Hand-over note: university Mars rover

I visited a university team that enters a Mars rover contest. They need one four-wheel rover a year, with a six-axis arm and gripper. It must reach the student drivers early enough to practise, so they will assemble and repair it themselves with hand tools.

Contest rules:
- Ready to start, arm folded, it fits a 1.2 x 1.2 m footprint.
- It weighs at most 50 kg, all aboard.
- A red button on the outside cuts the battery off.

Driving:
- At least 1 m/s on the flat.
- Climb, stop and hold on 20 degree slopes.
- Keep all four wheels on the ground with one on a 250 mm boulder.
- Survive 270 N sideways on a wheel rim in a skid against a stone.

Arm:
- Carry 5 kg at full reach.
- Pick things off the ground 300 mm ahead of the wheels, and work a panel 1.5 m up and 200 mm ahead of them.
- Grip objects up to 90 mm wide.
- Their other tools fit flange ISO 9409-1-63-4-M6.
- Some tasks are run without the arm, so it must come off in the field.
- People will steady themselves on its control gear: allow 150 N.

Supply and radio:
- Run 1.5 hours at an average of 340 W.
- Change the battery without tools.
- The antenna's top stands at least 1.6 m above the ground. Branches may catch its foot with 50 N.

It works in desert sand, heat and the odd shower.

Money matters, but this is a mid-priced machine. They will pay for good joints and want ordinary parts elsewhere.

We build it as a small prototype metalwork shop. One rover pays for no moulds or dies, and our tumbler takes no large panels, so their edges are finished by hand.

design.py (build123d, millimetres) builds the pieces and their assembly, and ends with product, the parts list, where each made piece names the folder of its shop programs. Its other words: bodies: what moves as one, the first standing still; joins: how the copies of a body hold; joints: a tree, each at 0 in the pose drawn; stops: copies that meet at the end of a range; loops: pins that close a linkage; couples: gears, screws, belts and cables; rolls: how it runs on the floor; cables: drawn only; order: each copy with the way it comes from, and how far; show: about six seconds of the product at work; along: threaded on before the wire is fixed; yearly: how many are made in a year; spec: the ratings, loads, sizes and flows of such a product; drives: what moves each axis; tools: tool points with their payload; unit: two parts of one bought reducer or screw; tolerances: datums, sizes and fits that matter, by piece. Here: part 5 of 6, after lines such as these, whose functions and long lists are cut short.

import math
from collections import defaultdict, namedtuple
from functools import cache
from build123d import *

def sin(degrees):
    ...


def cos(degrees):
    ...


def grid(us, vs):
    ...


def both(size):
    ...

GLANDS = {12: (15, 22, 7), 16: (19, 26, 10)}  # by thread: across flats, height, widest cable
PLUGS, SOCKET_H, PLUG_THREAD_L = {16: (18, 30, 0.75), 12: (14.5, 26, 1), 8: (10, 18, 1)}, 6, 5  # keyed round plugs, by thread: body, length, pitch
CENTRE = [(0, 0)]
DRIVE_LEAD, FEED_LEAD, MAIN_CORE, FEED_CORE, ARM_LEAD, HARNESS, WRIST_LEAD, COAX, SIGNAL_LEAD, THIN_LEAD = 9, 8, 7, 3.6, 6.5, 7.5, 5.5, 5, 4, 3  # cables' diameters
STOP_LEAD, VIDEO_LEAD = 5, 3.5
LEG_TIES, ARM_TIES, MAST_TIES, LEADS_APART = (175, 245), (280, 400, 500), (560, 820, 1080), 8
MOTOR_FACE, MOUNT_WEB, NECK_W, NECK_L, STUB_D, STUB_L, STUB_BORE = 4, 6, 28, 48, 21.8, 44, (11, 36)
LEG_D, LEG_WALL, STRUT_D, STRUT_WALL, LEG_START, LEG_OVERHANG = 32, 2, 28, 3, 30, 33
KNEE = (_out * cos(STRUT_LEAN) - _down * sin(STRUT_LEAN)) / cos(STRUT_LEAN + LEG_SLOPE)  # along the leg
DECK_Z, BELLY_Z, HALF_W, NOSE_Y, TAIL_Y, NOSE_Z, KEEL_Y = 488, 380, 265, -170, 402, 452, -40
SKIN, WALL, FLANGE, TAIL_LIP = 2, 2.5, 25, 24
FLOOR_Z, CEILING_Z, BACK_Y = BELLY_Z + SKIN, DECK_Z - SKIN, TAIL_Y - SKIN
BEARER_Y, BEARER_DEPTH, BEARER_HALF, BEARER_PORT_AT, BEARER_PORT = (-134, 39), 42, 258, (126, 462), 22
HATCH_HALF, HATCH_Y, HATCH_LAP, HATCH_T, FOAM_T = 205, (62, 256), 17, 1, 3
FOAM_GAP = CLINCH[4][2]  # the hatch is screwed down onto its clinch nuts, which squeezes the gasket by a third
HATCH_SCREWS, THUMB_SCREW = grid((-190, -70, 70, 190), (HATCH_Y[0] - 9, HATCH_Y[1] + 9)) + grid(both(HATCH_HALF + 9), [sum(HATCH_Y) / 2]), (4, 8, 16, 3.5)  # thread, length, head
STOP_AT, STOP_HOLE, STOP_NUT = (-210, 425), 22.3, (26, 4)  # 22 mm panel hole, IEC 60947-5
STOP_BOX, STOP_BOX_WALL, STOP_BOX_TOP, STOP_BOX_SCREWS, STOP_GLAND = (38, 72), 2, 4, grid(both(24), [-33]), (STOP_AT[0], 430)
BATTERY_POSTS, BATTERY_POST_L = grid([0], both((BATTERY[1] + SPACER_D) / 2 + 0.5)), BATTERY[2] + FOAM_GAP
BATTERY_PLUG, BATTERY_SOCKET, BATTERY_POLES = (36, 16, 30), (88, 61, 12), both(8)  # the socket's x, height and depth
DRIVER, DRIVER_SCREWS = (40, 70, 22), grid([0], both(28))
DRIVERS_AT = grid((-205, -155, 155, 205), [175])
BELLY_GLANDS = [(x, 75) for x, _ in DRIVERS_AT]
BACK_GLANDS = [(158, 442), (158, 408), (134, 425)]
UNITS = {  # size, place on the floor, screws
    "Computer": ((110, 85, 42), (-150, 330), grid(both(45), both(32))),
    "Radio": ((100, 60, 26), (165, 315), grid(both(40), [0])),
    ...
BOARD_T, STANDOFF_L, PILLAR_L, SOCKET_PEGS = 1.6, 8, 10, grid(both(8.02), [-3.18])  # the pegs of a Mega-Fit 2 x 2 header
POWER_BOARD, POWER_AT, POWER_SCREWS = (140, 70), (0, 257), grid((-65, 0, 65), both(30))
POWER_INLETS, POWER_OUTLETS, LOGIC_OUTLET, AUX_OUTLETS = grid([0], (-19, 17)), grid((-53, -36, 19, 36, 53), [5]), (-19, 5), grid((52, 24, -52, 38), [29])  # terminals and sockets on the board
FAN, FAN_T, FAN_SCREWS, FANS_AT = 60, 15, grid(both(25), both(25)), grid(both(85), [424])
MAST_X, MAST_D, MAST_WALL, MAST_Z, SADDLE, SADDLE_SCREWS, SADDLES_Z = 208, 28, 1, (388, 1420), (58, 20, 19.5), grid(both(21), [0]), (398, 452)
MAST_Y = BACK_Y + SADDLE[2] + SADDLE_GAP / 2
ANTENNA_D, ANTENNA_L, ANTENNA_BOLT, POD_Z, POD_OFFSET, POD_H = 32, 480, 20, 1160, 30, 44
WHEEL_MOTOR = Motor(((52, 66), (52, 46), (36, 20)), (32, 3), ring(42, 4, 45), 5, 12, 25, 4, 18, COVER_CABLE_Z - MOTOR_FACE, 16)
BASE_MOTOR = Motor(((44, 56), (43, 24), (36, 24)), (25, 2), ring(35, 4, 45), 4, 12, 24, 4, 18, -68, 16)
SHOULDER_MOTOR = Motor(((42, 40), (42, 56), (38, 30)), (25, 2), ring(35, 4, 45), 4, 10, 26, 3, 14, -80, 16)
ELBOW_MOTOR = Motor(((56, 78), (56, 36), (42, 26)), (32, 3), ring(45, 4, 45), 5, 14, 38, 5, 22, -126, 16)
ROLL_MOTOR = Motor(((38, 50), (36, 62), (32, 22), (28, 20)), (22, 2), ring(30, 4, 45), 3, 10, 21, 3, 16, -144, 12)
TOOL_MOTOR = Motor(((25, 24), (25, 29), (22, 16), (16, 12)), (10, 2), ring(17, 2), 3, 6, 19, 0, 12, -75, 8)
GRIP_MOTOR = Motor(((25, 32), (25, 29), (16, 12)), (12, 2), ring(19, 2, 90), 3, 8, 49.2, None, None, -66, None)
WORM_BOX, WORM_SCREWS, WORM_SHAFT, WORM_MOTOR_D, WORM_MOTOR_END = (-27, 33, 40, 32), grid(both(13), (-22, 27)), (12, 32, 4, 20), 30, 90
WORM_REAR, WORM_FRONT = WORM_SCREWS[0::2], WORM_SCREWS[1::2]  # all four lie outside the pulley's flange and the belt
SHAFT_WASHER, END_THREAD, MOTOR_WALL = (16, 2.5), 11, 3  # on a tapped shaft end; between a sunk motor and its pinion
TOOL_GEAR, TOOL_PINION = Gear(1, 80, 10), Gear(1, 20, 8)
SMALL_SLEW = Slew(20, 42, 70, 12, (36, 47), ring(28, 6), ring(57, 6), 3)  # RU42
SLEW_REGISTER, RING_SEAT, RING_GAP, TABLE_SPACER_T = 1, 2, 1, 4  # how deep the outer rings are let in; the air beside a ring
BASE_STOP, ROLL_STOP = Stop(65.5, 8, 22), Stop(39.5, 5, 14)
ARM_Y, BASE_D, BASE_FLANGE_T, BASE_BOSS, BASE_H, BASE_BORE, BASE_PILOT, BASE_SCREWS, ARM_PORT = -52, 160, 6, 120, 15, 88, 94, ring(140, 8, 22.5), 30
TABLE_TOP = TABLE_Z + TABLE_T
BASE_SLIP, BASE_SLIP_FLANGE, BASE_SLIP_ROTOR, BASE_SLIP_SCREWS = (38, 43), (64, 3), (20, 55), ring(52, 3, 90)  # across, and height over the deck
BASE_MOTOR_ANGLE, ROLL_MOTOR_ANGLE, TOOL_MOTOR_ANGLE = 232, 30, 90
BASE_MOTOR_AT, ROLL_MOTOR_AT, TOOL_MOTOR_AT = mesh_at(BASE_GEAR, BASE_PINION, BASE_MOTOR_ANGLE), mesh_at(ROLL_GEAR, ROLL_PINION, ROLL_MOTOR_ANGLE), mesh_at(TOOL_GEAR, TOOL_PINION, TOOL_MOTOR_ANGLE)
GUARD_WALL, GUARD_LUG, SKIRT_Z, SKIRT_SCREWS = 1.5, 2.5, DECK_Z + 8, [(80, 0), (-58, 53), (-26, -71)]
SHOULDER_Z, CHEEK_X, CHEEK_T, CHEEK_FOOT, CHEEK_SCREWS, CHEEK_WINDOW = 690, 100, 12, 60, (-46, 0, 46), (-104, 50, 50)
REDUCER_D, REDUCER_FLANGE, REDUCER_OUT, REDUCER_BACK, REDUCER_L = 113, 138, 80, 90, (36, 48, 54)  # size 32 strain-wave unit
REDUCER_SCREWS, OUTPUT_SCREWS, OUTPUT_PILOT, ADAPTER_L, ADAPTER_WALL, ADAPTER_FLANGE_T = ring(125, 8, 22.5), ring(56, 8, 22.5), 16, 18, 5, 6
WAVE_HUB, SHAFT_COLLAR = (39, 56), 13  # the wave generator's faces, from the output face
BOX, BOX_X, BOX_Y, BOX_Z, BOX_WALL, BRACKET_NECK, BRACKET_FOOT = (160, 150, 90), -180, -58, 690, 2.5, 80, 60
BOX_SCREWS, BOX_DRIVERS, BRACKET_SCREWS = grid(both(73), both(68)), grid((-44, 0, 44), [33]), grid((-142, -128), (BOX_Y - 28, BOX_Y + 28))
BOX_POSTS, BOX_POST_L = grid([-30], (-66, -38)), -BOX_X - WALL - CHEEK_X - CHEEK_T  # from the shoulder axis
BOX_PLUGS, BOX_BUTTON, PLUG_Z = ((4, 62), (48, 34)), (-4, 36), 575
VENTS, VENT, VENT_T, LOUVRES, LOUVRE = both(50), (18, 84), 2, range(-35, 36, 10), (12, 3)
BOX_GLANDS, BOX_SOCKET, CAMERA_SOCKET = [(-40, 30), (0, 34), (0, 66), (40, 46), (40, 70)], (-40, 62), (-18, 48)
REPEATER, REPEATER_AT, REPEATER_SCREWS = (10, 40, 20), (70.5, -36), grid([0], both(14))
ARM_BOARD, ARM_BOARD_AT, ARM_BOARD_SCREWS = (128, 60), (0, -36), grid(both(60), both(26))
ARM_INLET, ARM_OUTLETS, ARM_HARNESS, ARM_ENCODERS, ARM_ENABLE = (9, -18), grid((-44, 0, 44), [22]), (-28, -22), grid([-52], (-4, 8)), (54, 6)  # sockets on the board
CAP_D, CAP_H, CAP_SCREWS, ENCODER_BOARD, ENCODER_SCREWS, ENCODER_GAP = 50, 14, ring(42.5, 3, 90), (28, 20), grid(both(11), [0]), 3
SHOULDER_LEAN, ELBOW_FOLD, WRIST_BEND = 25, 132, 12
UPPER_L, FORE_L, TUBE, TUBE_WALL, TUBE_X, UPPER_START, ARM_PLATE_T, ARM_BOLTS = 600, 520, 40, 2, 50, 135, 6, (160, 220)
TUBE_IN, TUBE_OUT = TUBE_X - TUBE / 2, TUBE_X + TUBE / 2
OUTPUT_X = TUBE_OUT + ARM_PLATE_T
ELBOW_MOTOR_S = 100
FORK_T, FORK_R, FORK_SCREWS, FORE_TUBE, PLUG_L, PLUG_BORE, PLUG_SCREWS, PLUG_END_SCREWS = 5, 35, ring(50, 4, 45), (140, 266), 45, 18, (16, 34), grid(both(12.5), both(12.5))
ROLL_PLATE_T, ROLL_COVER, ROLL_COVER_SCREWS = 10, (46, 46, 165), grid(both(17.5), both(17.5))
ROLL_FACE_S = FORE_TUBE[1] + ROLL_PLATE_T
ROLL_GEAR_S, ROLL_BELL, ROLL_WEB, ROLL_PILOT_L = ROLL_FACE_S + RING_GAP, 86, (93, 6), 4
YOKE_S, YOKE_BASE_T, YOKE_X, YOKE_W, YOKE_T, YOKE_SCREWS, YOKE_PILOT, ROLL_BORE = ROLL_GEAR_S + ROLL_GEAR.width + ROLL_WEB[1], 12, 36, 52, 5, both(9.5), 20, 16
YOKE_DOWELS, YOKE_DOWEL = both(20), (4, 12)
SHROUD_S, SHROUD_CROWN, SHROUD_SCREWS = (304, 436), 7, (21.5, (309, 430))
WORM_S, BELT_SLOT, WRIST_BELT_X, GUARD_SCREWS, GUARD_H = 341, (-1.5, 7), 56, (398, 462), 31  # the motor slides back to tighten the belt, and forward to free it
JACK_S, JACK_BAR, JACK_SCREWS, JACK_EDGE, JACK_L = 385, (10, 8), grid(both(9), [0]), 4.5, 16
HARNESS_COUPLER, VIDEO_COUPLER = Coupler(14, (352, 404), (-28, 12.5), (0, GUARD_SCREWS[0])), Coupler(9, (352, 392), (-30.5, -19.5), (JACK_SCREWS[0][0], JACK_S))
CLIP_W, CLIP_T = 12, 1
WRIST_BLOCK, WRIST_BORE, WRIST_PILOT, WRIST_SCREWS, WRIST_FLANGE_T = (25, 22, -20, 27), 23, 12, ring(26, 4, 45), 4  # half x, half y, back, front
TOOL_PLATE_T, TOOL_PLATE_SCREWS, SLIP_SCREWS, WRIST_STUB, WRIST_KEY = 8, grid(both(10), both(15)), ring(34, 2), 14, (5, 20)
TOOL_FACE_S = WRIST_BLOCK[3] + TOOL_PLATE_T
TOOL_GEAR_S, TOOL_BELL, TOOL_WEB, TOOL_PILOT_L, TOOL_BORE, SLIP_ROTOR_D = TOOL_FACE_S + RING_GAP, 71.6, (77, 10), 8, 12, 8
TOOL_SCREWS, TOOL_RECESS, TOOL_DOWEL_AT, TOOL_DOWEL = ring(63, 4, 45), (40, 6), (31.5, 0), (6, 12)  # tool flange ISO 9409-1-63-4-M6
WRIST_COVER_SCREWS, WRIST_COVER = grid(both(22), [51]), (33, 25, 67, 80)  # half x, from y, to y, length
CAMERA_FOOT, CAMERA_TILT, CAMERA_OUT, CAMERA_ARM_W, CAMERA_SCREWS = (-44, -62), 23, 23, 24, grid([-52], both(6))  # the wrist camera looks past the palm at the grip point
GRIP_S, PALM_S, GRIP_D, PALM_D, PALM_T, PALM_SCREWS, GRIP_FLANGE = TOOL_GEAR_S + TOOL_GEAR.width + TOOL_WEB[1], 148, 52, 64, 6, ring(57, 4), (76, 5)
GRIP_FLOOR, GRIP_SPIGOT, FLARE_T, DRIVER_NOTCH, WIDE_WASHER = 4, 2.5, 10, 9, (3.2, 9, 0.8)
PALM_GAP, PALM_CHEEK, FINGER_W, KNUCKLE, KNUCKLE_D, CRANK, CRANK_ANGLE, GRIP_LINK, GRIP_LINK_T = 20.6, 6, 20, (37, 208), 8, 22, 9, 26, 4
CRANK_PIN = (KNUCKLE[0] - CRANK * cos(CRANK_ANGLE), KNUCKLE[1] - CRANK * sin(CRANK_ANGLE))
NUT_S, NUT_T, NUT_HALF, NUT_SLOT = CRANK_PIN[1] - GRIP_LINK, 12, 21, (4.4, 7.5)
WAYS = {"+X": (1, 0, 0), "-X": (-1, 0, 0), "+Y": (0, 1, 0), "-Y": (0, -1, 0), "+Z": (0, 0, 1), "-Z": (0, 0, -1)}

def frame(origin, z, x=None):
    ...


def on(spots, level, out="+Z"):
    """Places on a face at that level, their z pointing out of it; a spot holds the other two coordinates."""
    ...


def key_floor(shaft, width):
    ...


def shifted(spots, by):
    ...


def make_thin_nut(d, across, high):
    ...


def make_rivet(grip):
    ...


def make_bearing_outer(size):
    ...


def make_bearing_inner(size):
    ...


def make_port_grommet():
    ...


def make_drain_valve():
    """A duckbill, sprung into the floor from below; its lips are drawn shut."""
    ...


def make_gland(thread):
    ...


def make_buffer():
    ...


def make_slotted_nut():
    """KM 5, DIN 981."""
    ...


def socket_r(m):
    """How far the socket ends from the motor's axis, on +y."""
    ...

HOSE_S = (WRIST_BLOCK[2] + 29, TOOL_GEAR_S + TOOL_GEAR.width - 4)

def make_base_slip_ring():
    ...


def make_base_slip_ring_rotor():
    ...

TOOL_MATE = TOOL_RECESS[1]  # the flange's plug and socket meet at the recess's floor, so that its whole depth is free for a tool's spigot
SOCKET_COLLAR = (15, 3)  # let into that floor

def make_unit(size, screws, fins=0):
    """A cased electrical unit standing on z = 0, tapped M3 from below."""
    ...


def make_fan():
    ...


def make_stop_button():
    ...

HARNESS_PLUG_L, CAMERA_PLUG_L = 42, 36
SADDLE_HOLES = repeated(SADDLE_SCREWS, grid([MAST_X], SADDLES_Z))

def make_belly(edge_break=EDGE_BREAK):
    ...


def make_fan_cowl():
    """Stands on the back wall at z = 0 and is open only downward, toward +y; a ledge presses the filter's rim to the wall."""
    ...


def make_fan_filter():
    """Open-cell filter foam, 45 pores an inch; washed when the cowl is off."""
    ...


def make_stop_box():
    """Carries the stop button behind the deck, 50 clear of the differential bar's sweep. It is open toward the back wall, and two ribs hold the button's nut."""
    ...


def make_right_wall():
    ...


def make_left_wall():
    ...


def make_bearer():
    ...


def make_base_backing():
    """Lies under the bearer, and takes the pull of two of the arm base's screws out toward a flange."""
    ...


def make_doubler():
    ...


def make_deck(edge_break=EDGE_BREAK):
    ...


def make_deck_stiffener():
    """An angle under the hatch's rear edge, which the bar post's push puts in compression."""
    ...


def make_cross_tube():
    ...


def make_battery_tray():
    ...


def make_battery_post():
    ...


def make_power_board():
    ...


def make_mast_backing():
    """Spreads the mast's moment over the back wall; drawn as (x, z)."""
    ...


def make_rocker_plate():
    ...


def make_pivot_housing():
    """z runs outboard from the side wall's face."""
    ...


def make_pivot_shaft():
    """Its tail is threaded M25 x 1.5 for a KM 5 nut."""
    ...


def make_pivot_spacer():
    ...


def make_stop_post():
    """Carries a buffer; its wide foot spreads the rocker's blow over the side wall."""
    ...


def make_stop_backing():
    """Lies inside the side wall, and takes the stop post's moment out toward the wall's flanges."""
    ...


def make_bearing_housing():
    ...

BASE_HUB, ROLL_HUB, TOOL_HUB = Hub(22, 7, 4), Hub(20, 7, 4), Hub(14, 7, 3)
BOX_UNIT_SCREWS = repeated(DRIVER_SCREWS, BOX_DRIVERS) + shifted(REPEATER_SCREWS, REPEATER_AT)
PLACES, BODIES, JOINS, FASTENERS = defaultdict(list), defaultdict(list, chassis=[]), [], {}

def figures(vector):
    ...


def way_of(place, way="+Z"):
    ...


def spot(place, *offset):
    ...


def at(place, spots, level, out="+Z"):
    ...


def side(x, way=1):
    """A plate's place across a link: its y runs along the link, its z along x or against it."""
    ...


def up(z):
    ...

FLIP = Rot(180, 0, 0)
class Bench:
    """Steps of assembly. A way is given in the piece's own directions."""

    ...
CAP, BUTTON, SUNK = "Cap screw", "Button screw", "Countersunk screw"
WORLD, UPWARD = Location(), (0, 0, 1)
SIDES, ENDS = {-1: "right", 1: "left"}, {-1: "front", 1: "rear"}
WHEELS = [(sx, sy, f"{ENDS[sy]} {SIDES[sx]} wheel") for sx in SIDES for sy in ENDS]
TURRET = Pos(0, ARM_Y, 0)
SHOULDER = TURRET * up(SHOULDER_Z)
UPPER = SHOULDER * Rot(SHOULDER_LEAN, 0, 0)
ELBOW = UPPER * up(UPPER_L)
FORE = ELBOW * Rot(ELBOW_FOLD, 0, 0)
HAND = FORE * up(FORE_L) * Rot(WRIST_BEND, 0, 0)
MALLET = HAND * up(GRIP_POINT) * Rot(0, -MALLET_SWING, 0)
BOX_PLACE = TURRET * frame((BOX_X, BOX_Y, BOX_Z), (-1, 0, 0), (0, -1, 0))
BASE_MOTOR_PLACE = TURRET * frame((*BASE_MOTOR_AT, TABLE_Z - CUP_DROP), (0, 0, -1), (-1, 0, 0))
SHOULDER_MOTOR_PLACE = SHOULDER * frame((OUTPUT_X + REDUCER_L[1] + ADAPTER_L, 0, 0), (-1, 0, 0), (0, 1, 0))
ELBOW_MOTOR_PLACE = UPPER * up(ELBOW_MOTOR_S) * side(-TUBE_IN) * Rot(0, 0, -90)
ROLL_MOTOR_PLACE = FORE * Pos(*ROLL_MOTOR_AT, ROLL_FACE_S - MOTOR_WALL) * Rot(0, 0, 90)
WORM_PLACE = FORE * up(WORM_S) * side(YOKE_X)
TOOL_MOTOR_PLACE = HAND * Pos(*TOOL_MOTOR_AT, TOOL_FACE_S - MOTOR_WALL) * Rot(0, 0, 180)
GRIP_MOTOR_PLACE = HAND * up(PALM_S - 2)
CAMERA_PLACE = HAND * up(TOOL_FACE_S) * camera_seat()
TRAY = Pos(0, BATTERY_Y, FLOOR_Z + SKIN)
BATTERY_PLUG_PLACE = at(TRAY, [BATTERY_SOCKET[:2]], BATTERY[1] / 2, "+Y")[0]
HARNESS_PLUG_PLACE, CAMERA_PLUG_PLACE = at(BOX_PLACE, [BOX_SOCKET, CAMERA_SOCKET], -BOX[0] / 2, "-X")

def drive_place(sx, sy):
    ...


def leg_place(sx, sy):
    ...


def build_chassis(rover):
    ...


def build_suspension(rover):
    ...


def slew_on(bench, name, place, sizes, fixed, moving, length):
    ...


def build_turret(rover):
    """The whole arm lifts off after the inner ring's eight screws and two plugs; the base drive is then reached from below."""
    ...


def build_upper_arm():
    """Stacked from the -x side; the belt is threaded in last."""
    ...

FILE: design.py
def build_shoulder(rover):
    build_turret(rover)
    rover.take(build_upper_arm(), UPWARD, 0, path=[[CHEEK_T + 1, 0, 0], [0, 0, 200]])
    rover.plug(ELBOW_MOTOR, ELBOW_MOTOR_PLACE, "upper arm")
    rover.body, output = "turret", SHOULDER * side(OUTPUT_X)
    rover.unit(output, "+Z", 60, ("Reducer housing", "turret"), ("Flexspline", "upper arm", SHOULDER_LEAN))
    rover.screws(CAP, 8, 20, at(UPPER, OUTPUT_SCREWS, TUBE_OUT, "-X"), "upper arm")
    motor, adapter = Bench("turret"), output * up(REDUCER_L[1])
    motor.put("Motor adapter", adapter)
    motor.unit(SHOULDER_MOTOR_PLACE, "-Z", 35, ("Shoulder gearmotor", "turret"), ("Shoulder gearmotor shaft", "shoulder rotor"))
    motor.screws(CAP, 4, 12, at(SHOULDER_MOTOR_PLACE, SHOULDER_MOTOR.screws, ADAPTER_WALL))
    motor.put("Wave generator", output, "-Z", 25, "shoulder rotor")
    motor.put("Shaft washer", output * up(WAVE_HUB[0]) * FLIP, "+Z", 10, "shoulder rotor")
    motor.screws(CAP, 4, 12, [output * up(WAVE_HUB[0] - SHAFT_WASHER[1]) * FLIP], "shoulder rotor")
    rover.take(motor, (1, 0, 0), 30)
    rover.screws(CAP, 6, 30, at(adapter, REDUCER_SCREWS, ADAPTER_FLANGE_T))
    rover.plug(SHOULDER_MOTOR, SHOULDER_MOTOR_PLACE)
    rover.encoder(SHOULDER * side(-CHEEK_X - CHEEK_T, -1))

    case, (x, y) = Bench("turret"), (BOX[0] / 2, BOX[1] / 2)
    shell = case.put("Arm box", BOX_PLACE)
    case.put_all("Insert", at(BOX_PLACE, BOX_SCREWS, 0, "-Z"), "+Z", 8, join=(shell, "press"))  # knurled, and melted in
    case.glands("Gland", at(BOX_PLACE, BOX_GLANDS, -x, "-X"), BOX_WALL)
    button = at(BOX_PLACE, [BOX_BUTTON], x, "+X")[0]
    case.put("Arm switch", button, "+Z", 25)
    case.put("Arm switch nut", button * up(-BOX_WALL) * FLIP, "+Z", 22)
    for piece, plug in (("Arm plug", PLUG_PLACES[0]), ("Video plug", PLUG_PLACES[1]), ("Harness plug", HARNESS_PLUG_PLACE), ("Camera plug", CAMERA_PLUG_PLACE)):
        case.put(piece, plug, "+Z", 16)
    case.put("Camera nut", CAMERA_PLUG_PLACE * up(-BOX_WALL) * FLIP, "+Z", 12)
    case.put_all("Arm plug nut", [plug * up(-BOX_WALL) * FLIP for plug in (*PLUG_PLACES, HARNESS_PLUG_PLACE)], "+Z", 14)
    case.put_all("Box filter", at(BOX_PLACE, grid(VENTS, [0]), BOX[2] - BOX_WALL, "-Z"), "+Z", 10, join=(shell, "glue"))
    case.put("Box gasket", BOX_PLACE * up((FOAM_GAP - FOAM_T) / 2), "-Z", 10)
    panel_bench, holes = Bench("turret"), shifted(ARM_BOARD_SCREWS, ARM_BOARD_AT)
    sheet = panel_bench.put("Box bracket", TURRET)
    panel_bench.put_all("Standoff", at(BOX_PLACE, holes, -WALL), "-Z", 12, join=(sheet, "press"))
    panel_bench.put_all("Box post", at(SHOULDER, BOX_POSTS, BOX_X + WALL, "+X"))
    panel_bench.screws(BUTTON, 5, 10, at(SHOULDER, BOX_POSTS, BOX_X, "-X"))
    panel_bench.put_all("Motor driver", at(BOX_PLACE, BOX_DRIVERS, 0))
    panel_bench.put("Video repeater", BOX_PLACE * Pos(*REPEATER_AT))
    panel_bench.screws(BUTTON, 3, 8, at(BOX_PLACE, BOX_UNIT_SCREWS, -WALL, "-Z"))
    panel_bench.put("Arm board", BOX_PLACE * Pos(*ARM_BOARD_AT, STANDOFF_L - WALL))
    panel_bench.screws(CAP, 3, 6, at(BOX_PLACE, holes, STANDOFF_L - WALL + BOARD_T))
    panel_bench.take(case, (-1, 0, 0), 40)
    panel_bench.screws(BUTTON, 3, 8, at(BOX_PLACE, BOX_SCREWS, -WALL, "-Z"))
    rover.take(panel_bench, (-1, 0, 0), 80)
    rover.screws(CAP, 5, 10, at(TURRET, BRACKET_SCREWS, TABLE_TOP + WALL))
    rover.screws(CAP, 5, 20, at(SHOULDER, BOX_POSTS, -CHEEK_X, "+X"))
    rover.steps[-1] = {"put": rover.steps[-1]["put"], "path": [[CHEEK_X, 0, 0], [0, -150, 0]]}  # from the front, between the cheeks


# The supply lead leaves its plug rearward and passes behind the bracket's neck, the video lead in front of it; neither goes through a hole smaller than its plug.
PLUG_PLACES = [BOX_PLACE * frame((u, -BOX[1] / 2, depth), (0, -1, 0), WAYS[way]) for (u, depth), way in zip(BOX_PLUGS, ("-X", "-Z"))]


def fit_yoke_plate(bench, sx, trunnion):
    plate, place = Bench("yoke"), FORE * side(sx * YOKE_X, sx)
    seat = plate.put("Yoke plate", place)
    JOINS.append([plate.bearing("F6802", place * Pos(0, FORE_L, -1), "-Z", "yoke", "wrist", seat), trunnion, "press"])
    if sx < 0:
        for piece, holder, sizes in (("Harness coupler", "Coupler clip", HARNESS_COUPLER), ("Video coupler", "Video clip", VIDEO_COUPLER)):
            clip = plate.put(holder, FORE * up(sizes.screw[1]), "+X", 20)
            plate.screws(BUTTON, 4, 6, at(FORE, [sizes.screw], 2 * CLIP_T - YOKE_X, "+X"))
            plate.put(piece, FORE * Pos(*sizes.at, sizes.s[0]), "+Z", 60, join=(clip, "clamp"))
    bench.take(plate, (sx, 0, 0), 60)
    bench.screws(BUTTON, 5, 16, at(place, grid(YOKE_SCREWS, [YOKE_S + YOKE_BASE_T / 2]), YOKE_T))


def build_forearm(rover):
    roll, turn, along = Bench("forearm"), ROLL_MOTOR_ANGLE - 90, way_of(FORE)
    plate = roll.put("Roll plate", FORE * up(FORE_TUBE[1]))
    roll.dowels(*ROLL_STOP[1:], at(FORE, [(ROLL_STOP.r, 0)], ROLL_FACE_S - ROLL_WEB[1]), plate)
    roll.unit(ROLL_MOTOR_PLACE, "-Z", 35, ("Roll gearmotor", "forearm"), ("Roll gearmotor shaft", "roll pinion", turn))
    roll.screws(SUNK, 3, 8, at(ROLL_MOTOR_PLACE, ROLL_MOTOR.screws, MOTOR_WALL))
    cover = FORE * Pos(*ROLL_MOTOR_AT, FORE_TUBE[1])
    roll.put("Roll motor cover", cover, "-Z", 160)
    roll.plug(ROLL_MOTOR, ROLL_MOTOR_PLACE)
    roll.pinion("Roll pinion", ROLL_MOTOR_PLACE * Rot(0, 0, turn), ROLL_HUB, ROLL_MOTOR, "roll pinion")
    roll.put("Roll guard", FORE * up(ROLL_FACE_S), "+Z", 30)
    roll.screws("Tapping screw", 2.9, 22, at(cover, ROLL_COVER_SCREWS[1:3], ROLL_PLATE_T + GUARD_LUG))
    rover.take(roll, along, 180)
    rover.screws(SUNK, 4, 16, at(FORE, PLUG_END_SCREWS, ROLL_FACE_S - RING_SEAT - RING_GAP), "forearm")
    slew_on(rover, "Wrist ring", FORE * up(ROLL_FACE_S - RING_SEAT), SMALL_SLEW, "forearm", "yoke", 16)
    rover.body, gear = "yoke", Bench("yoke")
    bell = gear.put("Roll gear", FORE * up(ROLL_GEAR_S))
    gear.dowels(*ROLL_STOP[1:], at(FORE, [(-ROLL_STOP.r, 0)], YOKE_S - ROLL_STOP.length), bell)
    gear.put("Roll grommet", FORE * up(YOKE_S + 3), "+Z", 20)
    rover.take(gear, along, 25)
    yoke = Bench("yoke")
    base = yoke.put("Yoke base", FORE * up(YOKE_S))
    for sx in SIDES:
        yoke.dowels(*YOKE_DOWEL, at(FORE * side(sx * YOKE_X, sx), grid(YOKE_DOWELS, [YOKE_S + YOKE_BASE_T / 2]), YOKE_T - YOKE_DOWEL[1]), base)
    fit_yoke_plate(yoke, 1, "Driven trunnion-1")
    rover.take(yoke, along, 20)
    rover.screws(CAP, 3, 30, at(FORE, SMALL_SLEW.inner, YOKE_S + YOKE_BASE_T))
    rover.unit(WORM_PLACE, "-Z", 38, ("Wrist gearmotor", "yoke"), ("Wrist gearmotor shaft", "wrist drive"))
    slide, jack = WORM_PLACE * Pos(0, WORM_FRONT[0][1], YOKE_T), FORE * up(JACK_S) * side(YOKE_X + YOKE_T)
    rover.put("Slide bar", slide, "+Z", 20)
    rover.screws(CAP, 4, 20, at(WORM_PLACE, WORM_FRONT, YOKE_T + JACK_BAR[1]))  # left loose until the belt is tight
    rover.put("Jack block", jack, "+Z", 20)
    rover.screws(CAP, 4, 14, at(jack, JACK_SCREWS, JACK_BAR[1]))
    rover.screws("Set screw", 4, JACK_L, at(slide, [(0, JACK_BAR[1] / 2)], JACK_BAR[0] / 2 + JACK_L, "+Y"))
    rover.take(build_wrist(), (-1, 0, 0), 100)
    fit_yoke_plate(rover, -1, "Idle trunnion-1")
    for place in (FORE, FORE * Rot(0, 0, 180)):
        rover.put("Yoke cover", place, "+Y", 20)
    for out, sx in (("+X", 1), ("-X", -1)):
        rover.screws("Tapping screw", 2.9, 16, at(FORE, grid(both(SHROUD_SCREWS[0]), SHROUD_SCREWS[1]), sx * (YOKE_X + YOKE_T), out))
    pulley, drive = HAND * side(WRIST_BELT_X), FORE * up(WORM_S) * side(WRIST_BELT_X)
    rover.put("Wrist key", pulley * Pos(key_floor(WRIST_STUB, WRIST_KEY[0]), 0, 0), "+X", 10, "wrist")
    rover.put("Wrist pulley", pulley, "+Z", 30, "wrist")
    rover.screws("Set screw", 4, 16, at(pulley, CENTRE, -WRIST_STUB / 2 - 16, "-X"), "wrist")
    rover.put("Wrist drive pulley", drive, "+Z", 30, "wrist drive")
    rover.screws("Set screw", 4, 8, at(drive, CENTRE, -WORM_SHAFT[0] / 2 - 8, "-X"), "wrist drive")
    # With the motor slid forward the belt has 14 to spare and passes the flanges; the jack screw tightens it, and all four screws are then locked.
    rover.steps.append({"put": [rover.copy("Wrist belt", FORE * Pos(WRIST_BELT_X, 0, 0))], "in_place": "wound"})
    rover.screws(BUTTON, 4, 12, at(WORM_PLACE, WORM_REAR, YOKE_T))
    guard = FORE * side(YOKE_X + YOKE_T)
    rover.put("Belt guard", guard, "+Z", 35)
    rover.screws(CAP, 4, 10, at(guard, grid([0], GUARD_SCREWS), 5))
    rover.encoder(FORE * up(FORE_L) * side(-YOKE_X - YOKE_T, -1))
    camera = Bench("wrist")
    camera.put("Camera bracket", HAND * up(TOOL_FACE_S))
    camera.put("Camera", CAMERA_PLACE, "-Z", 15)
    camera.put("Camera nut", CAMERA_PLACE * up(WALL), "+Z", 10)
    rover.take(camera, way_of(HAND), 20)
    rover.screws(BUTTON, 3, 10, at(HAND, CAMERA_SCREWS, TOOL_FACE_S + WALL), "wrist")

def build_wrist():
    wrist, (x, _, back, front) = Bench("wrist"), WRIST_BLOCK
    wrist.put("Wrist block", HAND)
    for piece, sx in (("Driven trunnion", 1), ("Idle trunnion", -1)):
        trunnion = wrist.put(piece, HAND * side(sx * x, sx), "+Z", 15)
        wrist.screws(BUTTON, 4, 10, at(HAND * side(sx * x, sx), WRIST_SCREWS, WRIST_FLANGE_T))
    wrist.put("Magnet", HAND * side(3 - YOKE_X - YOKE_T, -1), "+Z", 10, join=(trunnion, "glue"))
    _, rotor = wrist.unit(HAND * up(back), "-Z", 50, ("Slip ring", "wrist"), ("Slip ring rotor", "hand"))
    wrist.screws(CAP, 3, 8, at(HAND, SLIP_SCREWS, back - 3, "-Z"))
    plate, turn = Bench("wrist"), TOOL_MOTOR_ANGLE + 180 / TOOL_PINION.teeth - 180
    plate.put("Tool plate", HAND * up(front))
    plate.unit(TOOL_MOTOR_PLACE, "-Z", 30, ("Tool gearmotor", "wrist"), ("Tool gearmotor shaft", "tool pinion", turn))
    plate.screws(SUNK, 3, 8, at(TOOL_MOTOR_PLACE, TOOL_MOTOR.screws, MOTOR_WALL))
    plate.pinion("Tool pinion", TOOL_MOTOR_PLACE * Rot(0, 0, turn), TOOL_HUB, TOOL_MOTOR, "tool pinion")
    wrist.take(plate, way_of(HAND), 90)
    wrist.screws(SUNK, 4, 12, at(HAND, TOOL_PLATE_SCREWS, TOOL_FACE_S - RING_SEAT - RING_GAP))
    wrist.plug(TOOL_MOTOR, TOOL_MOTOR_PLACE)  # locked while its nut is free to the fingers
    wrist.put("Wrist cover", HAND * up(front), "-Z", 85)
    wrist.put("Tool guard", HAND * up(TOOL_FACE_S), "+Z", 30)
    wrist.screws("Tapping screw", 2.9, 22, at(HAND, WRIST_COVER_SCREWS, TOOL_FACE_S + GUARD_LUG))
    slew_on(wrist, "Wrist ring", HAND * up(TOOL_FACE_S - RING_SEAT), SMALL_SLEW, "wrist", "hand", 14)
    hose = wrist.put("Slip ring hose", HAND * up(HOSE_S[0]), "+Z", 40, "hand", (rotor, "press"))
    gear = wrist.put("Tool gear", HAND * up(TOOL_GEAR_S), "+Z", 25, "hand", (hose, "press"))
    wrist.screws(SUNK, 3, 16, at(HAND, SMALL_SLEW.inner, GRIP_S - TOOL_RECESS[1]), "hand")
    wrist.put("Tool socket", HAND * up(GRIP_S - TOOL_MATE), "+Z", 15, "hand", (gear, "press"))
    wrist.dowels(*TOOL_DOWEL, at(HAND, [TOOL_DOWEL_AT], GRIP_S + GRIP_FLANGE[1] - TOOL_DOWEL[1]), gear, body="hand")
    return wrist


FINGERS = {"front": HAND, "rear": HAND * Rot(0, 0, 180)}


def build_gripper(rover):
    """Built aside; four screws and the flange's plug join it to the arm."""
    hand, palm, along, face = Bench("hand"), Bench("hand"), way_of(HAND), PALM_S + PALM_T - 2
    housing = hand.put("Gripper housing", HAND * up(GRIP_S))
    hand.put("Tool plug", HAND * up(GRIP_S - TOOL_MATE), "+Z", 100, join=(housing, "press"))
    palm.put("Palm", HAND)
    palm.unit(GRIP_MOTOR_PLACE, "-Z", 60, ("Gripper gearmotor", "hand"), ("Gripper lead screw", "lead screw"))
    palm.put_all("Wide washer", at(HAND, GRIP_MOTOR.screws, face))
    palm.screws(CAP, 3, 12, at(HAND, GRIP_MOTOR.screws, face + WIDE_WASHER[2]))
    hand.take(palm, along, 90)
    hand.screws(CAP, 3, 8, at(HAND, PALM_SCREWS, face))
    linkage = Bench("gripper nut")
    nut = linkage.put("Gripper nut", HAND * up(NUT_S))
    for name, place in FINGERS.items():
        linkage.put("Gripper link", place * Pos(0, CRANK_PIN[0], NUT_S) * side(-GRIP_LINK_T / 2), "+Y", 20, f"{name} finger link")
        linkage.put("Gripper pin", at(place, [(CRANK_PIN[0], NUT_S)], -FINGER_W / 2, "+X")[0], "+Z", 25, join=(nut, "press"))
        finger = linkage.put("Finger", place, "+Z", 20, f"{name} finger")
        linkage.put("Gripper pin", at(place, [CRANK_PIN], -FINGER_W / 2, "+X")[0], "+Z", 25, f"{name} finger", (finger, "press"))
        linkage.put("Knuckle sleeve", at(place, [KNUCKLE], -PALM_GAP / 2, "+X")[0], "+Z", 25, "hand")
        linkage.put("Finger pad", place * side(-FINGER_W / 2), "-X", 12, f"{name} finger", (finger, "glue"))
    hand.take(linkage, along, 60)
    hand.bolts(5, 40, at(HAND, grid(both(KNUCKLE[0]), [KNUCKLE[1]]), -PALM_GAP / 2 - PALM_CHEEK, "-X"), PALM_GAP + 2 * PALM_CHEEK)
    end = GRIP_MOTOR_PLACE * up(GRIP_MOTOR.length)
    hand.put("Shaft washer", end, "+Z", 95, "lead screw")  # the nut's stop, which keeps an overrun's thrust inside the screw
    hand.screws(BUTTON, 4, 10, [end * up(SHAFT_WASHER[1])], "lead screw")
    rover.take(hand, along, 20)
    for place in at(HAND, TOOL_SCREWS, GRIP_S + GRIP_FLANGE[1]):  # each is laid in from the side, under the flare
        outward = (place.position - Vector(spot(HAND, 0, 0, GRIP_S + GRIP_FLANGE[1]))).normalized()
        names = rover.screws(CAP, 6, 14, [place], "hand")
        rover.steps[-1] = {"put": names, "path": [figures(Vector(along) * 16), figures(outward * 40)]}


def build_last(rover):
    rover.body = "chassis"
    mast, top = Bench("chassis"), Pos(MAST_X, MAST_Y, MAST_Z[1])
    tube = mast.put("Mast", Pos(MAST_X, MAST_Y, MAST_Z[0]))
    pod = Pos(MAST_X, MAST_Y, POD_Z)
    mast.put("Camera pod", pod, "+Z", 300, join=(tube, "clamp"))
    mast.bolts(4, 20, at(pod, [(MAST_D / 2 + 10, 0)], 6, "+X"), 12)
    mast.put("Camera", at(pod, [(-POD_OFFSET, 0)], -18, "-Y")[0], "-Z", 45)
    mast.put("Camera nut", at(pod, [(-POD_OFFSET, 0)], -22, "-Y")[0], "+Z", 10)
    mast.put("Antenna", top, "+Z", 50)
    mast.bolts(4, 35, at(top, [(0, -ANTENNA_BOLT)], MAST_D / 2, "+X"), MAST_D)
    rover.put_all("Mast saddle", on(grid([MAST_X], SADDLES_Z), BACK_Y, "+Y"))
    rover.take(mast, (0, 1, 0), 40)
    rover.put_all("Mast saddle", on(grid([MAST_X], SADDLES_Z), 2 * MAST_Y - BACK_Y, "-Y"), "-Z", 30, join=(tube, "clamp"))
    rover.screws(CAP, 5, 50, on(SADDLE_HOLES, 2 * MAST_Y - BACK_Y, "+Y"))
    rover.ties("Mast tie", [Pos(MAST_X, MAST_Y, z) * Rot(0, 0, 180) for z in MAST_TIES], tube, "chassis")
    for k, (sx, sy, _) in enumerate(WHEELS, 1):
        rover.ties("Leg tie", [leg_place(sx, sy) * up(s) * Rot(0, 0, 0 if sx == sy else 180) for s in LEG_TIES], f"Leg-{k}", f"{SIDES[sx]} rocker")
    for k, sx in enumerate(SIDES, 1):
        rover.ties("Harness tie", [UPPER * Pos(sx * TUBE_X, 0, s) * Rot(0, 0, 180) for s in ARM_TIES], f"Upper tube-{k}", "upper arm")
    pack = rover.put("Battery", TRAY, "+Z", 120)  # unplugged and lifted out by hand, and charged off the rover
    strap = Bench("chassis")
    sheet = strap.put("Battery strap", TRAY * up(BATTERY_POST_L))
    strap.put("Battery pad", TRAY * up(BATTERY_POST_L - FOAM_T), "-Z", 20, join=(sheet, "glue"))
    rover.take(strap, UPWARD, 60)
    rover.put_all("Thumb screw", at(TRAY, BATTERY_POSTS, BATTERY_POST_L + SKIN))
    rover.put("Battery plug", BATTERY_PLUG_PLACE, "+Z", BATTERY_SOCKET[2] + 2, join=(pack, "press"))
    rover.put("Hatch gasket", up(DECK_Z + (FOAM_GAP - FOAM_T) / 2), "+Z", 15)
    rover.put("Hatch", up(DECK_Z + FOAM_GAP), "+Z", 15)
    rover.put_all("Thumb screw", on(HATCH_SCREWS, DECK_Z + FOAM_GAP + HATCH_T))
    rover.put("Mallet", MALLET, "+Z", 90, "mallet")


ROVER = Bench("chassis")
for stage in (build_chassis, build_suspension, build_shoulder, build_forearm, build_gripper, build_last):
    stage(ROVER)


# ================================================================ cables
# Pack, 25.9 V, 100 A: battery plug > 80 A fuse > contactor > M5 terminals of the power board, in 10 mm2 silicone cores; 49 A with every drive at
#   its rating, 86 A for seconds with all at their peak. The lugs on all terminals lie under rubber boots, and every board is varnished.
# Stop button: both its contacts are fed from the pack's side of the contactor (2 A fuse in the same holder), in a lead of 3 x 0.5 mm2. The first holds the
#   contactor's coil. The second holds the safe-torque-off inputs of the four wheel drivers, in a chain: without it each shuts its bridge and drops its brake,
#   whatever the bus does, so that the wheels cannot keep the bus alive downhill. The arm's five brakes then fall in with the bus; wrist pitch and gripper lock themselves.
#   In running the pack takes the braking current. If its protection opens, each driver trips at 32 V in the same way, below the 33 V at which the board's clamp begins.
# Power board: four 20 A outlets to the wheel drivers (2 x 2.5 mm2), 15 A to the arm (2 x 2.5 mm2) and 3 A to the computer, each fused and with CAN;
#   12 V, 1 A to radio, navigation unit and both fans. Its lamp is for service, and is seen through the open hatch.
# Wheels: each 20 A driver feeds one 170 W motor (8.5 A, 17 A peak), lifts its brake and reads its Hall sensors, in one lead of 3 x 1.5 + 7 x 0.25 mm2.
#   The motors are sealed against dust, and lose their heat through mount and strut.
# The arm's supply and CAN pass the base on a slip ring, and the wrist camera's USB on its screened ways.
# Arm board: the arm switch (0.5 A fuse) feeds only the coil of a 16 A relay, which makes the 25.9 V drive rail. With the switch off no arm drive has
#   current and all five brakes are in; controller and encoders stay on (1 A fuse, 5 V and 3.3 V).
#   Drive rail, each behind a 5 A fuse and with CAN: the drivers of base (2.6 A), shoulder (3.5 A, 7 A peak) and elbow (2.5 A), each with motor, brake
#   and encoder in one lead of 3 x 0.75 + 8 x 0.14 mm2, and its safe-torque-off input on that rail. Behind a 7 A fuse: four bridges, limited to 1.9 A
#   for forearm roll and wrist pitch, 0.9 A for tool roll and 1.1 A for the gripper, and the two switches of the roll and tool brakes (0.2 A each).
#   The encoders of roll, tool and gripper share an RS-485 pair; the encoder boards of shoulder, elbow and wrist send their angle as a pulse width.
#   The RS-485 pair and the CAN pair each have a TVS array beside their socket.
#   The harness (18 loose cores in a braided sleeve, free to twist from the upper arm's last tie to the yoke) carries the four small motors, their brakes
#   and encoders. It has a plug at the box and in the yoke, and the gripper's six cores pass a slip ring and the tool flange's socket.
# Wrist camera: a USB 2.0 lead of its own (a 90 ohm twisted pair and 5 V under foil and braid, for torsion), with screened plugs in the yoke and at the box.
#   It touches no board: a repeater in the box renews the signal after 2.2 m, ahead of the slip ring and the last metre to the computer.
# Computer: Ethernet to the radio, USB to navigation unit, mast camera and wrist camera. Coaxial leads run to the antenna and its GNSS cap.
# A lead is drawn as one cable whatever its cores; inside the boxes it ends at its socket without its plug
CABLES = []
BLACK_LEAD, RED_LEAD, GREY_LEAD = "black rubber", "#a02420 rubber", "#9a9ca2 rubber"


def cable(d, finish, *runs, bend=8):
    """A run is (body, place, corners...). Each corner is rounded with so many diameters, or as widely as its neighbours allow.
    A run on no body is a loop of slack, which takes its own way between two links."""
    corners = [(body, (place * Pos(*point)).position) for body, place, *points in runs for point in points]
    points = [point for _, point in corners]
    ways = [(b - a).normalized() for a, b in zip(points, points[1:])]
    lengths = [(b - a).length for a, b in zip(points, points[1:])]
    turns = [0, *(math.tan(math.radians(a.get_angle(b) / 2)) for a, b in zip(ways, ways[1:])), 0]
    widest = [min(bend * d, length / max(a + b, 0.001)) for length, a, b in zip(lengths, turns, turns[1:])]
    stations = [(*corners[0], ways[0])]
    for k, (body, corner) in enumerate(corners[1:], 1):
        back = turns[k] and turns[k] * min(widest[k - 1:k + 1])
        before = body or corners[k - 1][0], corner - ways[k - 1] * back, ways[k - 1]
        for link, point, way in [before] + [(body or corners[k + 1][0], corner + way * back, way) for way in ways[k:k + 1]]:
            if link and (point - stations[-1][1]).length > 0.5:
                stations.append((link, point, way))
    CABLES.append({"d": d, "finish": finish, "through": [[body, figures(point), figures(way)] for body, point, way in stations]})


def fixed(*points):
    return ("chassis", WORLD, *points)


def socket(motor, lead):
    """The last two corners of a lead that enters a motor's plug."""
    end = socket_r(motor) + (PLUGS[motor.plug][1] if motor.plug else 0)
    return (0, end + lead, motor.socket), (0, end, motor.socket)


def unit_top(name, u=0, v=0):
    size, (x, y), _ = UNITS[name]
    return x + u, y + v, FLOOR_Z + size[2]


def board_top(socket_at, high):
    return POWER_AT[0] + socket_at[0], POWER_AT[1] + socket_at[1], FLOOR_Z + PILLAR_L + BOARD_T + high


def arch(a, b, level, *between):
    """Up from one terminal, across at a level, and down to another."""
    return a, *[(*point[:2], level) for point in (a, *between, b)], b


def wire_chassis():
    plus_pole, minus_pole = sorted((spot(BATTERY_PLUG_PLACE, u, 0, BATTERY_PLUG[2]) for u in BATTERY_POLES), reverse=True)
    plus, minus = (board_top(inlet, 9) for inlet in POWER_INLETS)
    fuse_in, aisle = unit_top("Main fuse", -22), minus[1] + 3
    cable(MAIN_CORE, RED_LEAD, fixed(plus_pole, (*fuse_in[:2], plus_pole[2]), fuse_in))
    cable(MAIN_CORE, RED_LEAD, fixed(*arch(unit_top("Main fuse", 22), unit_top("Contactor", 14, 10), 456, (70, 280), (-40, 280))))
    cable(MAIN_CORE, RED_LEAD, fixed(*arch(unit_top("Contactor", -14, -2), plus, 457)))
    cable(MAIN_CORE, BLACK_LEAD, fixed(minus_pole, (minus_pole[0], aisle, minus_pole[2]), (minus_pole[0], aisle, minus[2]), (minus[0], aisle, minus[2])))
    (x, z), coil = STOP_GLAND, unit_top("Contactor", -22, 14)
    fork = x, 355, z
    cable(STOP_LEAD, RED_LEAD, fixed((*STOP_AT, DECK_Z - 38), (*STOP_AT, z), fork))
    cable(THIN_LEAD, RED_LEAD, fixed(*arch(unit_top("Main fuse", 30, 8), unit_top("Main fuse"), 418)[:2], (148, 300, 418), (104, 338, 430), (-60, 332, 476), (x, 330, 476), (x, 330, z), fork))
    cable(THIN_LEAD, RED_LEAD, fixed(fork, (x, 300, z), (-170, coil[1], 446), (*coil[:2], 446), coil))
    inlets, outlets = ([(x + side * (DRIVER[0] / 2 - 3), y - side * 10, FLOOR_Z + DRIVER[2]) for x, y in DRIVERS_AT] for side in both(1))
    cable(THIN_LEAD, RED_LEAD, fixed(fork, (x, 340, z), (inlets[0][0], 310, z), (*inlets[0][:2], z), inlets[0]))
    for a, b in zip(outlets, inlets[1:]):  # round the battery's front, so that it lifts straight out
        cable(THIN_LEAD, RED_LEAD, fixed(*arch(a, b, 420, *grid((a[0], b[0]), [56]) * (a[0] < 0 < b[0]))))
    coil = unit_top("Contactor", -6, 16)
    cable(THIN_LEAD, BLACK_LEAD, fixed(coil, (*coil[:2], 442), (-90, 286, 442), (-68, aisle, minus[2] + 4), (minus[0], aisle, minus[2])))
    for (x, y), outlet, level in zip(DRIVERS_AT, [POWER_OUTLETS[k] for k in (1, 0, 4, 3)], (446, 436, 434, 445)):
        cable(FEED_LEAD, BLACK_LEAD, fixed(*arch(board_top(outlet, 15), (x, y + 26, FLOOR_Z + DRIVER[2]), level, *[(POWER_BOARD[0] / 2, 298), (x, 298)] * (x > 0))))
    cable(WRIST_LEAD, BLACK_LEAD, fixed(*arch(board_top(LOGIC_OUTLET, 10), unit_top("Computer", 40, -30), 444, (-30, 300))))
    cable(THIN_LEAD, BLACK_LEAD, fixed(*arch(board_top(AUX_OUTLETS[0], 7), unit_top("Radio", -40, -10), 426)))
    cable(THIN_LEAD, BLACK_LEAD, fixed(*arch(board_top(AUX_OUTLETS[1], 7), unit_top("Navigation unit", 16), 412)))
    for outlet, (x, z) in zip(AUX_OUTLETS[2:], FANS_AT):
        x, start = x - math.copysign(FAN / 2, x), board_top(outlet, 7)
        cable(THIN_LEAD, BLACK_LEAD, fixed(start, (*start[:2], z + 12), (x / 3 + math.copysign(12, x), 345, z + 12), (x / 3, BACK_Y - 10, z + 12), (x, BACK_Y - 10, z + 12)))
    cable(SIGNAL_LEAD, GREY_LEAD, fixed(*arch(unit_top("Computer", 40, 12), unit_top("Radio", -40, 10), 443)))
    cable(THIN_LEAD, GREY_LEAD, fixed(*arch(unit_top("Computer", 40, 24), unit_top("Navigation unit", -16), 442)))


def wire_mast():
    (cx, cz), (ax, az), (gx, gz) = BACK_GLANDS
    off = (MAST_D + SIGNAL_LEAD) / 2
    left, right = ((MAST_X + u * off * sin(30), MAST_Y + off * cos(30)) for u in both(1))
    start, eye = unit_top("Computer", 20, 30), MAST_X - POD_OFFSET
    cable(SIGNAL_LEAD, BLACK_LEAD, fixed(start, (*start[:2], 460), (100, start[1], 460), (cx, start[1], cz), (cx, 452, cz), (cx + 20, 452, 495), (*left, 535), (*left, POD_Z - 70), (eye, 462, POD_Z - 35), (eye, 462, POD_Z), (eye, MAST_Y + 8, POD_Z)))
    cable(COAX, BLACK_LEAD, fixed((ax, UNITS["Radio"][1][1] + 30, 398), (ax, 355, 398), (ax, 378, az), (ax, 448, az), (ax + 8, 448, 355), (MAST_X, MAST_Y, 355), (MAST_X, MAST_Y, MAST_Z[1] - 40)))
    start, cap = unit_top("Navigation unit", 0, -8), MAST_Z[1] + ANTENNA_L - 22
    cable(SIGNAL_LEAD, BLACK_LEAD, fixed(start, (*start[:2], gz), (60, 356, gz), (gx, 356, gz), (gx, BACK_Y - 10, gz), (gx, BACK_Y + GLANDS[12][1], gz), (gx, 462, gz), (right[0], 462, 480), (*right, 535), (*right, MAST_TIES[2] + 20), (MAST_X + 20, right[1], POD_Z - 15), (MAST_X + 38, MAST_Y - 6, 1660), (MAST_X + 25, MAST_Y, cap - 60), (MAST_X + 25, MAST_Y, cap)), bend=20)


def wire_wheels():
    for (x, y), (_, gland_y), (sx, sy) in zip(DRIVERS_AT, BELLY_GLANDS, ((-1, 1), (-1, -1), (1, -1), (1, 1))):
        rocker, inboard = f"{SIDES[sx]} rocker", sx * sy * (LEG_D + DRIVE_LEAD) / 2
        loop = ((x, gland_y, 296), (sx * 215, -15, 280)) if sy < 0 else ((x, gland_y, 298), (sx * 252, 66, 284))
        cable(DRIVE_LEAD, BLACK_LEAD, fixed(*arch((x, y - 26, FLOOR_Z + DRIVER[2]), (x, gland_y, BELLY_Z - 30), 432), *loop),
              (rocker, leg_place(sx, sy), (inboard * 1.6, 0, 115), (inboard, 0, LEG_TIES[0] - 20), (inboard, 0, KNEE - 16)),
              (rocker, drive_place(sx, sy), (0, 138, -24)), (rocker, drive_place(sx, sy) * up(MOTOR_FACE), *socket(WHEEL_MOTOR, 20)))


def wire_arm():
    in_box = lambda *points: ("turret", BOX_PLACE, *points)
    turret = lambda *points: ("turret", WORLD, *points)
    on_board = lambda socket_at, high: (ARM_BOARD_AT[0] + socket_at[0], ARM_BOARD_AT[1] + socket_at[1], STANDOFF_L - WALL + BOARD_T + high)
    rear, floor, top = -BOX[0] / 2 - GLANDS[12][1], 12 - BOX[1] / 2, DRIVER[2]
    port_x, level = BEARER_PORT_AT[0], BEARER_PORT_AT[1] + 1  # beside the battery, so that it lifts straight out
    for d, start, off, aside, plug, way in ((FEED_LEAD, board_top(POWER_OUTLETS[2], 15), -LEADS_APART / 2, 238, PLUG_PLACES[0], [(-80, -64, 570), (BOX_X - BOX_PLUGS[0][1], -62, PLUG_Z)]),
                                            (SIGNAL_LEAD, unit_top("Computer", 40, -8), LEADS_APART / 2, 322, PLUG_PLACES[1], [(-80, -74, 570), (-121, -72, 570), (-124, -158, PLUG_Z)])):
        x, y = port_x + off, ARM_Y - off
        cable(d, BLACK_LEAD, fixed(start, (*start[:2], level), (x, aside, level), (x, y, level), (0, y, level), (0, y, DECK_Z)))
        cable(d, BLACK_LEAD, turret((0, y, DECK_Z + BASE_SLIP_ROTOR[1]), (0, y, way[0][2]), *way), ("turret", plug, (18, 0, BOX_Z - BOX[1] / 2 - PLUG_Z)))
    (pu, pw), (vu, vw), (iu, iv, iw) = *BOX_PLUGS, on_board(ARM_INLET, 15)
    for d, finish, u in ((FEED_CORE, RED_LEAD, -4), (THIN_LEAD, GREY_LEAD, 0), (FEED_CORE, BLACK_LEAD, 4)):
        cable(d, finish, in_box((pu + u, floor, pw), (pu + u, -30, pw), (iu + u, -30, 39), (iu + u, iv, 39), (iu + u, iv, iw)))
    low, high = ((REPEATER_AT[0], v, REPEATER[2]) for v in (REPEATER_AT[1] - 12, CAMERA_SOCKET[0] - 2))
    cable(VIDEO_LEAD, GREY_LEAD, in_box((vu, floor, vw), (vu, low[1], vw), (*low[:2], vw), low))
    cable(VIDEO_LEAD, GREY_LEAD, in_box((10 - BOX[0] / 2, *CAMERA_SOCKET), (*high[:2], CAMERA_SOCKET[1]), high))
    cable(THIN_LEAD, RED_LEAD, in_box((BOX[0] / 2 - 20, *BOX_BUTTON), (51, *BOX_BUTTON), (51, -30, BOX_BUTTON[1]), on_board(ARM_ENABLE, 7)))
    for outlet, (u, v) in zip(ARM_OUTLETS, BOX_DRIVERS):
        cable(WRIST_LEAD, BLACK_LEAD, in_box(*arch(on_board(outlet, 10), (u - 12 * (u > 0), v - 12, top), 42)))
    u, v, w = on_board(ARM_HARNESS, 10)
    cable(ARM_LEAD, BLACK_LEAD, in_box((12 - BOX[0] / 2, *BOX_SOCKET), (u, *BOX_SOCKET), (u, v, 32), (u, v, w)))

    def from_driver(k, gland):
        (u, v), (gv, gw) = BOX_DRIVERS[k], BOX_GLANDS[gland]
        return in_box((u + 12, max(gv, 12), top), (u + 12, max(gv, 12), gw), (-60, gv, gw), (rear, gv, gw))

    def from_board(socket_at, gland, *way):
        (u, v, w), (gv, gw) = on_board(socket_at, 7), BOX_GLANDS[gland]
        return in_box((u, v, w), *(way or [(u, v, gw)]), (-64, gv, gw), (rear, gv, gw))

    x, z = zip(*[(BOX_X - w, BOX_Z + v) for v, w in BOX_GLANDS])
    cable(ARM_LEAD, BLACK_LEAD, from_driver(0, 3), turret((x[3], 40, z[3]), (-206, 40, 592), (-140, 0, 592), (-140, -54, 590)), ("turret", BASE_MOTOR_PLACE, *socket(BASE_MOTOR, 24)))
    cable(ARM_LEAD, BLACK_LEAD, from_driver(1, 4), turret((x[4], 58, z[4]), (x[4], 58, 568), (-120, 24, 568), (222, 24, 568)), ("turret", SHOULDER_MOTOR_PLACE, *socket(SHOULDER_MOTOR, 26)))
    cable(ARM_LEAD, BLACK_LEAD, from_driver(2, 2), turret((x[2], 28, z[2]), (-198, 28, 655), (-198, 22, 604), (-160, -12, 604), (-150, -54, 602), (-45, -54, 602), (-45, -54, 630)),
          ("upper arm", UPPER, (-45, 36, 20), (-56, 76, ELBOW_MOTOR_S - 12)), ("upper arm", ELBOW_MOTOR_PLACE, *socket(ELBOW_MOTOR, 22)))
    cap = ENCODER_BOARD[1] / 2, 8.5
    cable(SIGNAL_LEAD, GREY_LEAD, from_board(ARM_ENCODERS[0], 0), turret((x[0], 6, z[0]), (x[0], 6, 622), (-CHEEK_X - CHEEK_T - cap[1], 6, 622), (-CHEEK_X - CHEEK_T - cap[1], ARM_Y, 630)),
          ("turret", SHOULDER * side(-CHEEK_X - CHEEK_T, -1), (0, -cap[0], cap[1])))
    back = (TUBE + HARNESS) / 2
    cable(SIGNAL_LEAD, GREY_LEAD, from_board(ARM_ENCODERS[1], 1, (-52, -28, 34), (-26, -28, 34), (-26, 0, 34)), turret((x[1], 15, z[1]), (-190, 15, 660), (-160, 15, 614), (-130, 14, 613), (-130, -38, 605), (-34, -38, 604), (-34, -46, 630)),
          ("upper arm", UPPER, (-34, 34, 20), (-40, 42, 90), (-TUBE_X, 36, 200), (-TUBE_X, back, ARM_TIES[0] - 25), (-TUBE_X, back, ARM_TIES[2] + 18), (-TUBE_OUT - cap[1], back + 4, UPPER_L - 62)),
          ("upper arm", ELBOW * side(-TUBE_OUT, -1), (0, -38, cap[1]), (0, -cap[0], cap[1])))
    plug = spot(HARNESS_PLUG_PLACE, 0, 0, HARNESS_PLUG_L)
    cable(HARNESS, BLACK_LEAD, turret(plug, (plug[0], 42, plug[2]), (plug[0], 42, 580), (-150, -41, 580), (45, -41, 582), (45, -50, 630)),
          ("upper arm", UPPER, (45, 36, 20), (TUBE_X, 38, 130), (TUBE_X, back, ARM_TIES[0] - 25), (TUBE_X, back, ARM_TIES[2] + 22), (TUBE_X + 9, 42, UPPER_L - 44)),
          (None, UPPER, (TUBE_X + 9, 42, UPPER_L + 36)), (None, FORE, (TUBE_X + 4, 46, -40)), ("forearm", FORE, (TUBE_X - 6, 52, 46), (4, 72, 72), (-2.5, 24, 80), (-2.5, 0, 114), (0, 2, FORE_TUBE[1] - 58)),
          ("yoke", FORE, (0, 2, YOKE_S), (0, 2, YOKE_S + 16), (*HARNESS_COUPLER.at, HARNESS_COUPLER.s[0] - 16), (*HARNESS_COUPLER.at, HARNESS_COUPLER.s[0])))
    plug, beside, back = spot(CAMERA_PLUG_PLACE, 0, 0, CAMERA_PLUG_L), TUBE_X + 6, (TUBE + VIDEO_LEAD) / 2
    cable(VIDEO_LEAD, BLACK_LEAD, turret(plug, (plug[0], 18, plug[2]), (plug[0], 18, 580), (-153, -48, 580), (53, -48, 582), (53, -52, 630)),
          ("upper arm", UPPER, (53, 36, 20), (beside + 1, 38, 130), (beside, back, ARM_TIES[0] - 25), (beside, back, ARM_TIES[2] + 22), (beside + 10, 42, UPPER_L - 44)),
          (None, UPPER, (beside + 10, 42, UPPER_L + 36)), (None, FORE, (beside + 5, 46, -40)), ("forearm", FORE, (beside - 6, 52, 52), (11, 69, 80), (6, 24, 86), (6, -2, 114), (0, -4, FORE_TUBE[1] - 58)),
          ("yoke", FORE, (0, -4, YOKE_S), (0, -4, YOKE_S + 16), (*VIDEO_COUPLER.at, VIDEO_COUPLER.s[0] - 16), (*VIDEO_COUPLER.at, VIDEO_COUPLER.s[0])))
    cable(VIDEO_LEAD, BLACK_LEAD, ("yoke", FORE, (*VIDEO_COUPLER.at, VIDEO_COUPLER.s[1]), (*VIDEO_COUPLER.at, 404), (-18, -12, 440)), (None, HAND, (-9, -82, -56), (-9, -82, -6)),
          ("wrist", HAND, (-9, -58, -4), (-28, -36, 4), (-28, -34, 31), (-48, -18, 31), (-72, -18, 31), (-80, -18, 2)), ("wrist", CAMERA_PLACE, (0, 0, -44), (0, 0, -26)))
    cable(SIGNAL_LEAD, BLACK_LEAD, ("forearm", FORE, (1, 43, 77), (-12, 42, 100)), ("forearm", ROLL_MOTOR_PLACE, *socket(ROLL_MOTOR, 24)))
    coupler = *HARNESS_COUPLER.at, HARNESS_COUPLER.s[1]
    cable(THIN_LEAD, BLACK_LEAD, ("yoke", FORE, coupler, (*coupler[:2], 416), (YOKE_X - WORM_BOX[3] / 2 - WORM_MOTOR_D / 2, 0, 416)))
    cable(SIGNAL_LEAD, GREY_LEAD, ("yoke", FORE, coupler, (*coupler[:2], 410), (-28, 0, 426), (-YOKE_X - YOKE_T - cap[1], 0, 432), (-YOKE_X - YOKE_T - cap[1], 0, FORE_L - cap[0])))
    tool_lead, tool_plug = (spot(HAND.inverse() * TOOL_MOTOR_PLACE, *corner) for corner in socket(TOOL_MOTOR, 18))
    fork = 0, -20, tool_plug[2]
    cable(WRIST_LEAD, BLACK_LEAD, ("yoke", FORE, coupler, (*coupler[:2], 412), (-10, -12, 446)), (None, HAND, (0, -82, -56), (0, -82, -6)), ("wrist", HAND, (0, -39, -6), (0, -39, fork[2]), fork))
    cable(THIN_LEAD, BLACK_LEAD, ("wrist", HAND, fork, (0, 0, fork[2]), (0, 0, WRIST_BLOCK[2] - 3)))
    cable(SIGNAL_LEAD, BLACK_LEAD, ("wrist", HAND, fork, tool_lead, tool_plug))
    cable(THIN_LEAD, BLACK_LEAD, ("hand", HAND, (0, 0, WRIST_BLOCK[2] + 38), (0, 0, GRIP_S - TOOL_MATE - SOCKET_COLLAR[1] - 4)))
    head = GRIP_S + GRIP_FLOOR + 2
    cable(THIN_LEAD, BLACK_LEAD, ("hand", HAND, (0, TOOL_BORE / 2 + 1, head), (0, 22, head)), ("hand", GRIP_MOTOR_PLACE, *socket(GRIP_MOTOR, 10)))


for wiring in (wire_chassis, wire_mast, wire_wheels, wire_arm):
    wiring()


def copies(name, piece):
    return [place * piece for place in PLACES[name]]


if __name__ == "__main__":
    assembly = Compound(children=[
        *copies("Belly", make_belly()),  # Belly
        *copies("Mast backing", make_mast_backing()),  # Mast backing
        *copies("Drain valve", make_drain_valve()),  # Drain valve
        *copies("Right wall", make_right_wall()),  # Right wall
        *copies("Stop backing", make_stop_backing()),  # Stop backing
        *copies("Stop post", make_stop_post()),  # Stop post
        *copies("Buffer", make_buffer()),  # Buffer
        *copies("Cross tube", make_cross_tube()),  # Cross tube
        *copies("Bearer", make_bearer()),  # Bearer
        *copies("Base backing", make_base_backing()),  # Base backing
        *copies("Port grommet", make_port_grommet()),  # Port grommet
        *copies("Left wall", make_left_wall()),  # Left wall
        *copies("Rivet", make_rivet(SKIN + WALL)),  # Rivet
        *copies("Pivot housing", make_pivot_housing()),  # Pivot housing
        *copies("Bearing 6005 outer", make_bearing_outer("6005")),  # Bearing 6005 outer
        *copies("Bearing 6005 inner", make_bearing_inner("6005")),  # Bearing 6005 inner
        *copies("Pivot spacer", make_pivot_spacer()),  # Pivot spacer
        *copies("Pivot shaft", make_pivot_shaft()),  # Pivot shaft

        *copies("Slotted nut", make_slotted_nut()),  # Slotted nut
        *copies("Motor driver", make_unit(DRIVER, DRIVER_SCREWS, 4)),  # Motor driver
        *copies("Computer", make_unit(*UNITS["Computer"][::2], 9)),  # Computer
        *copies("Radio", make_unit(*UNITS["Radio"][::2], 9)),  # Radio
        *copies("Navigation unit", make_unit(*UNITS["Navigation unit"][::2])),  # Navigation unit
        *copies("Contactor", make_unit(*UNITS["Contactor"][::2])),  # Contactor
        *copies("Main fuse", make_unit(*UNITS["Main fuse"][::2])),  # Main fuse
        *copies("Power board", make_power_board()),  # Power board
        *copies("Pillar", make_thin_nut(3, 5.5, PILLAR_L)),  # Pillar
        *copies("Fan", make_fan()),  # Fan
        *copies("Large gland", make_gland(16)),  # Large gland
        *copies("Large gland nut", make_thin_nut(16, 22, 5)),  # Large gland nut
        *copies("Gland", make_gland(12)),  # Gland
        *copies("Gland nut", make_thin_nut(12, 17, 5)),  # Gland nut
        *copies("Battery tray", make_battery_tray()),  # Battery tray
        *copies("Battery post", make_battery_post()),  # Battery post
        *copies("Doubler", make_doubler()),  # Doubler
        *copies("Deck", make_deck()),  # Deck
        *copies("Deck stiffener", make_deck_stiffener()),  # Deck stiffener
        *copies("Fan cowl", make_fan_cowl()),  # Fan cowl
        *copies("Fan filter", make_fan_filter()),  # Fan filter
        *copies("Stop box", make_stop_box()),  # Stop box
        *copies("Stop button", make_stop_button()),  # Stop button
        *copies("Stop button nut", make_thin_nut(22, *STOP_NUT)),  # Stop button nut
        *copies("Base slip ring", make_base_slip_ring()),  # Base slip ring
        *copies("Base slip ring rotor", make_base_slip_ring_rotor()),  # Base slip ring rotor
        *copies("Rocker plate", make_rocker_plate()),  # Rocker plate
        *copies("Bearing housing", make_bearing_housing()),  # Bearing housing
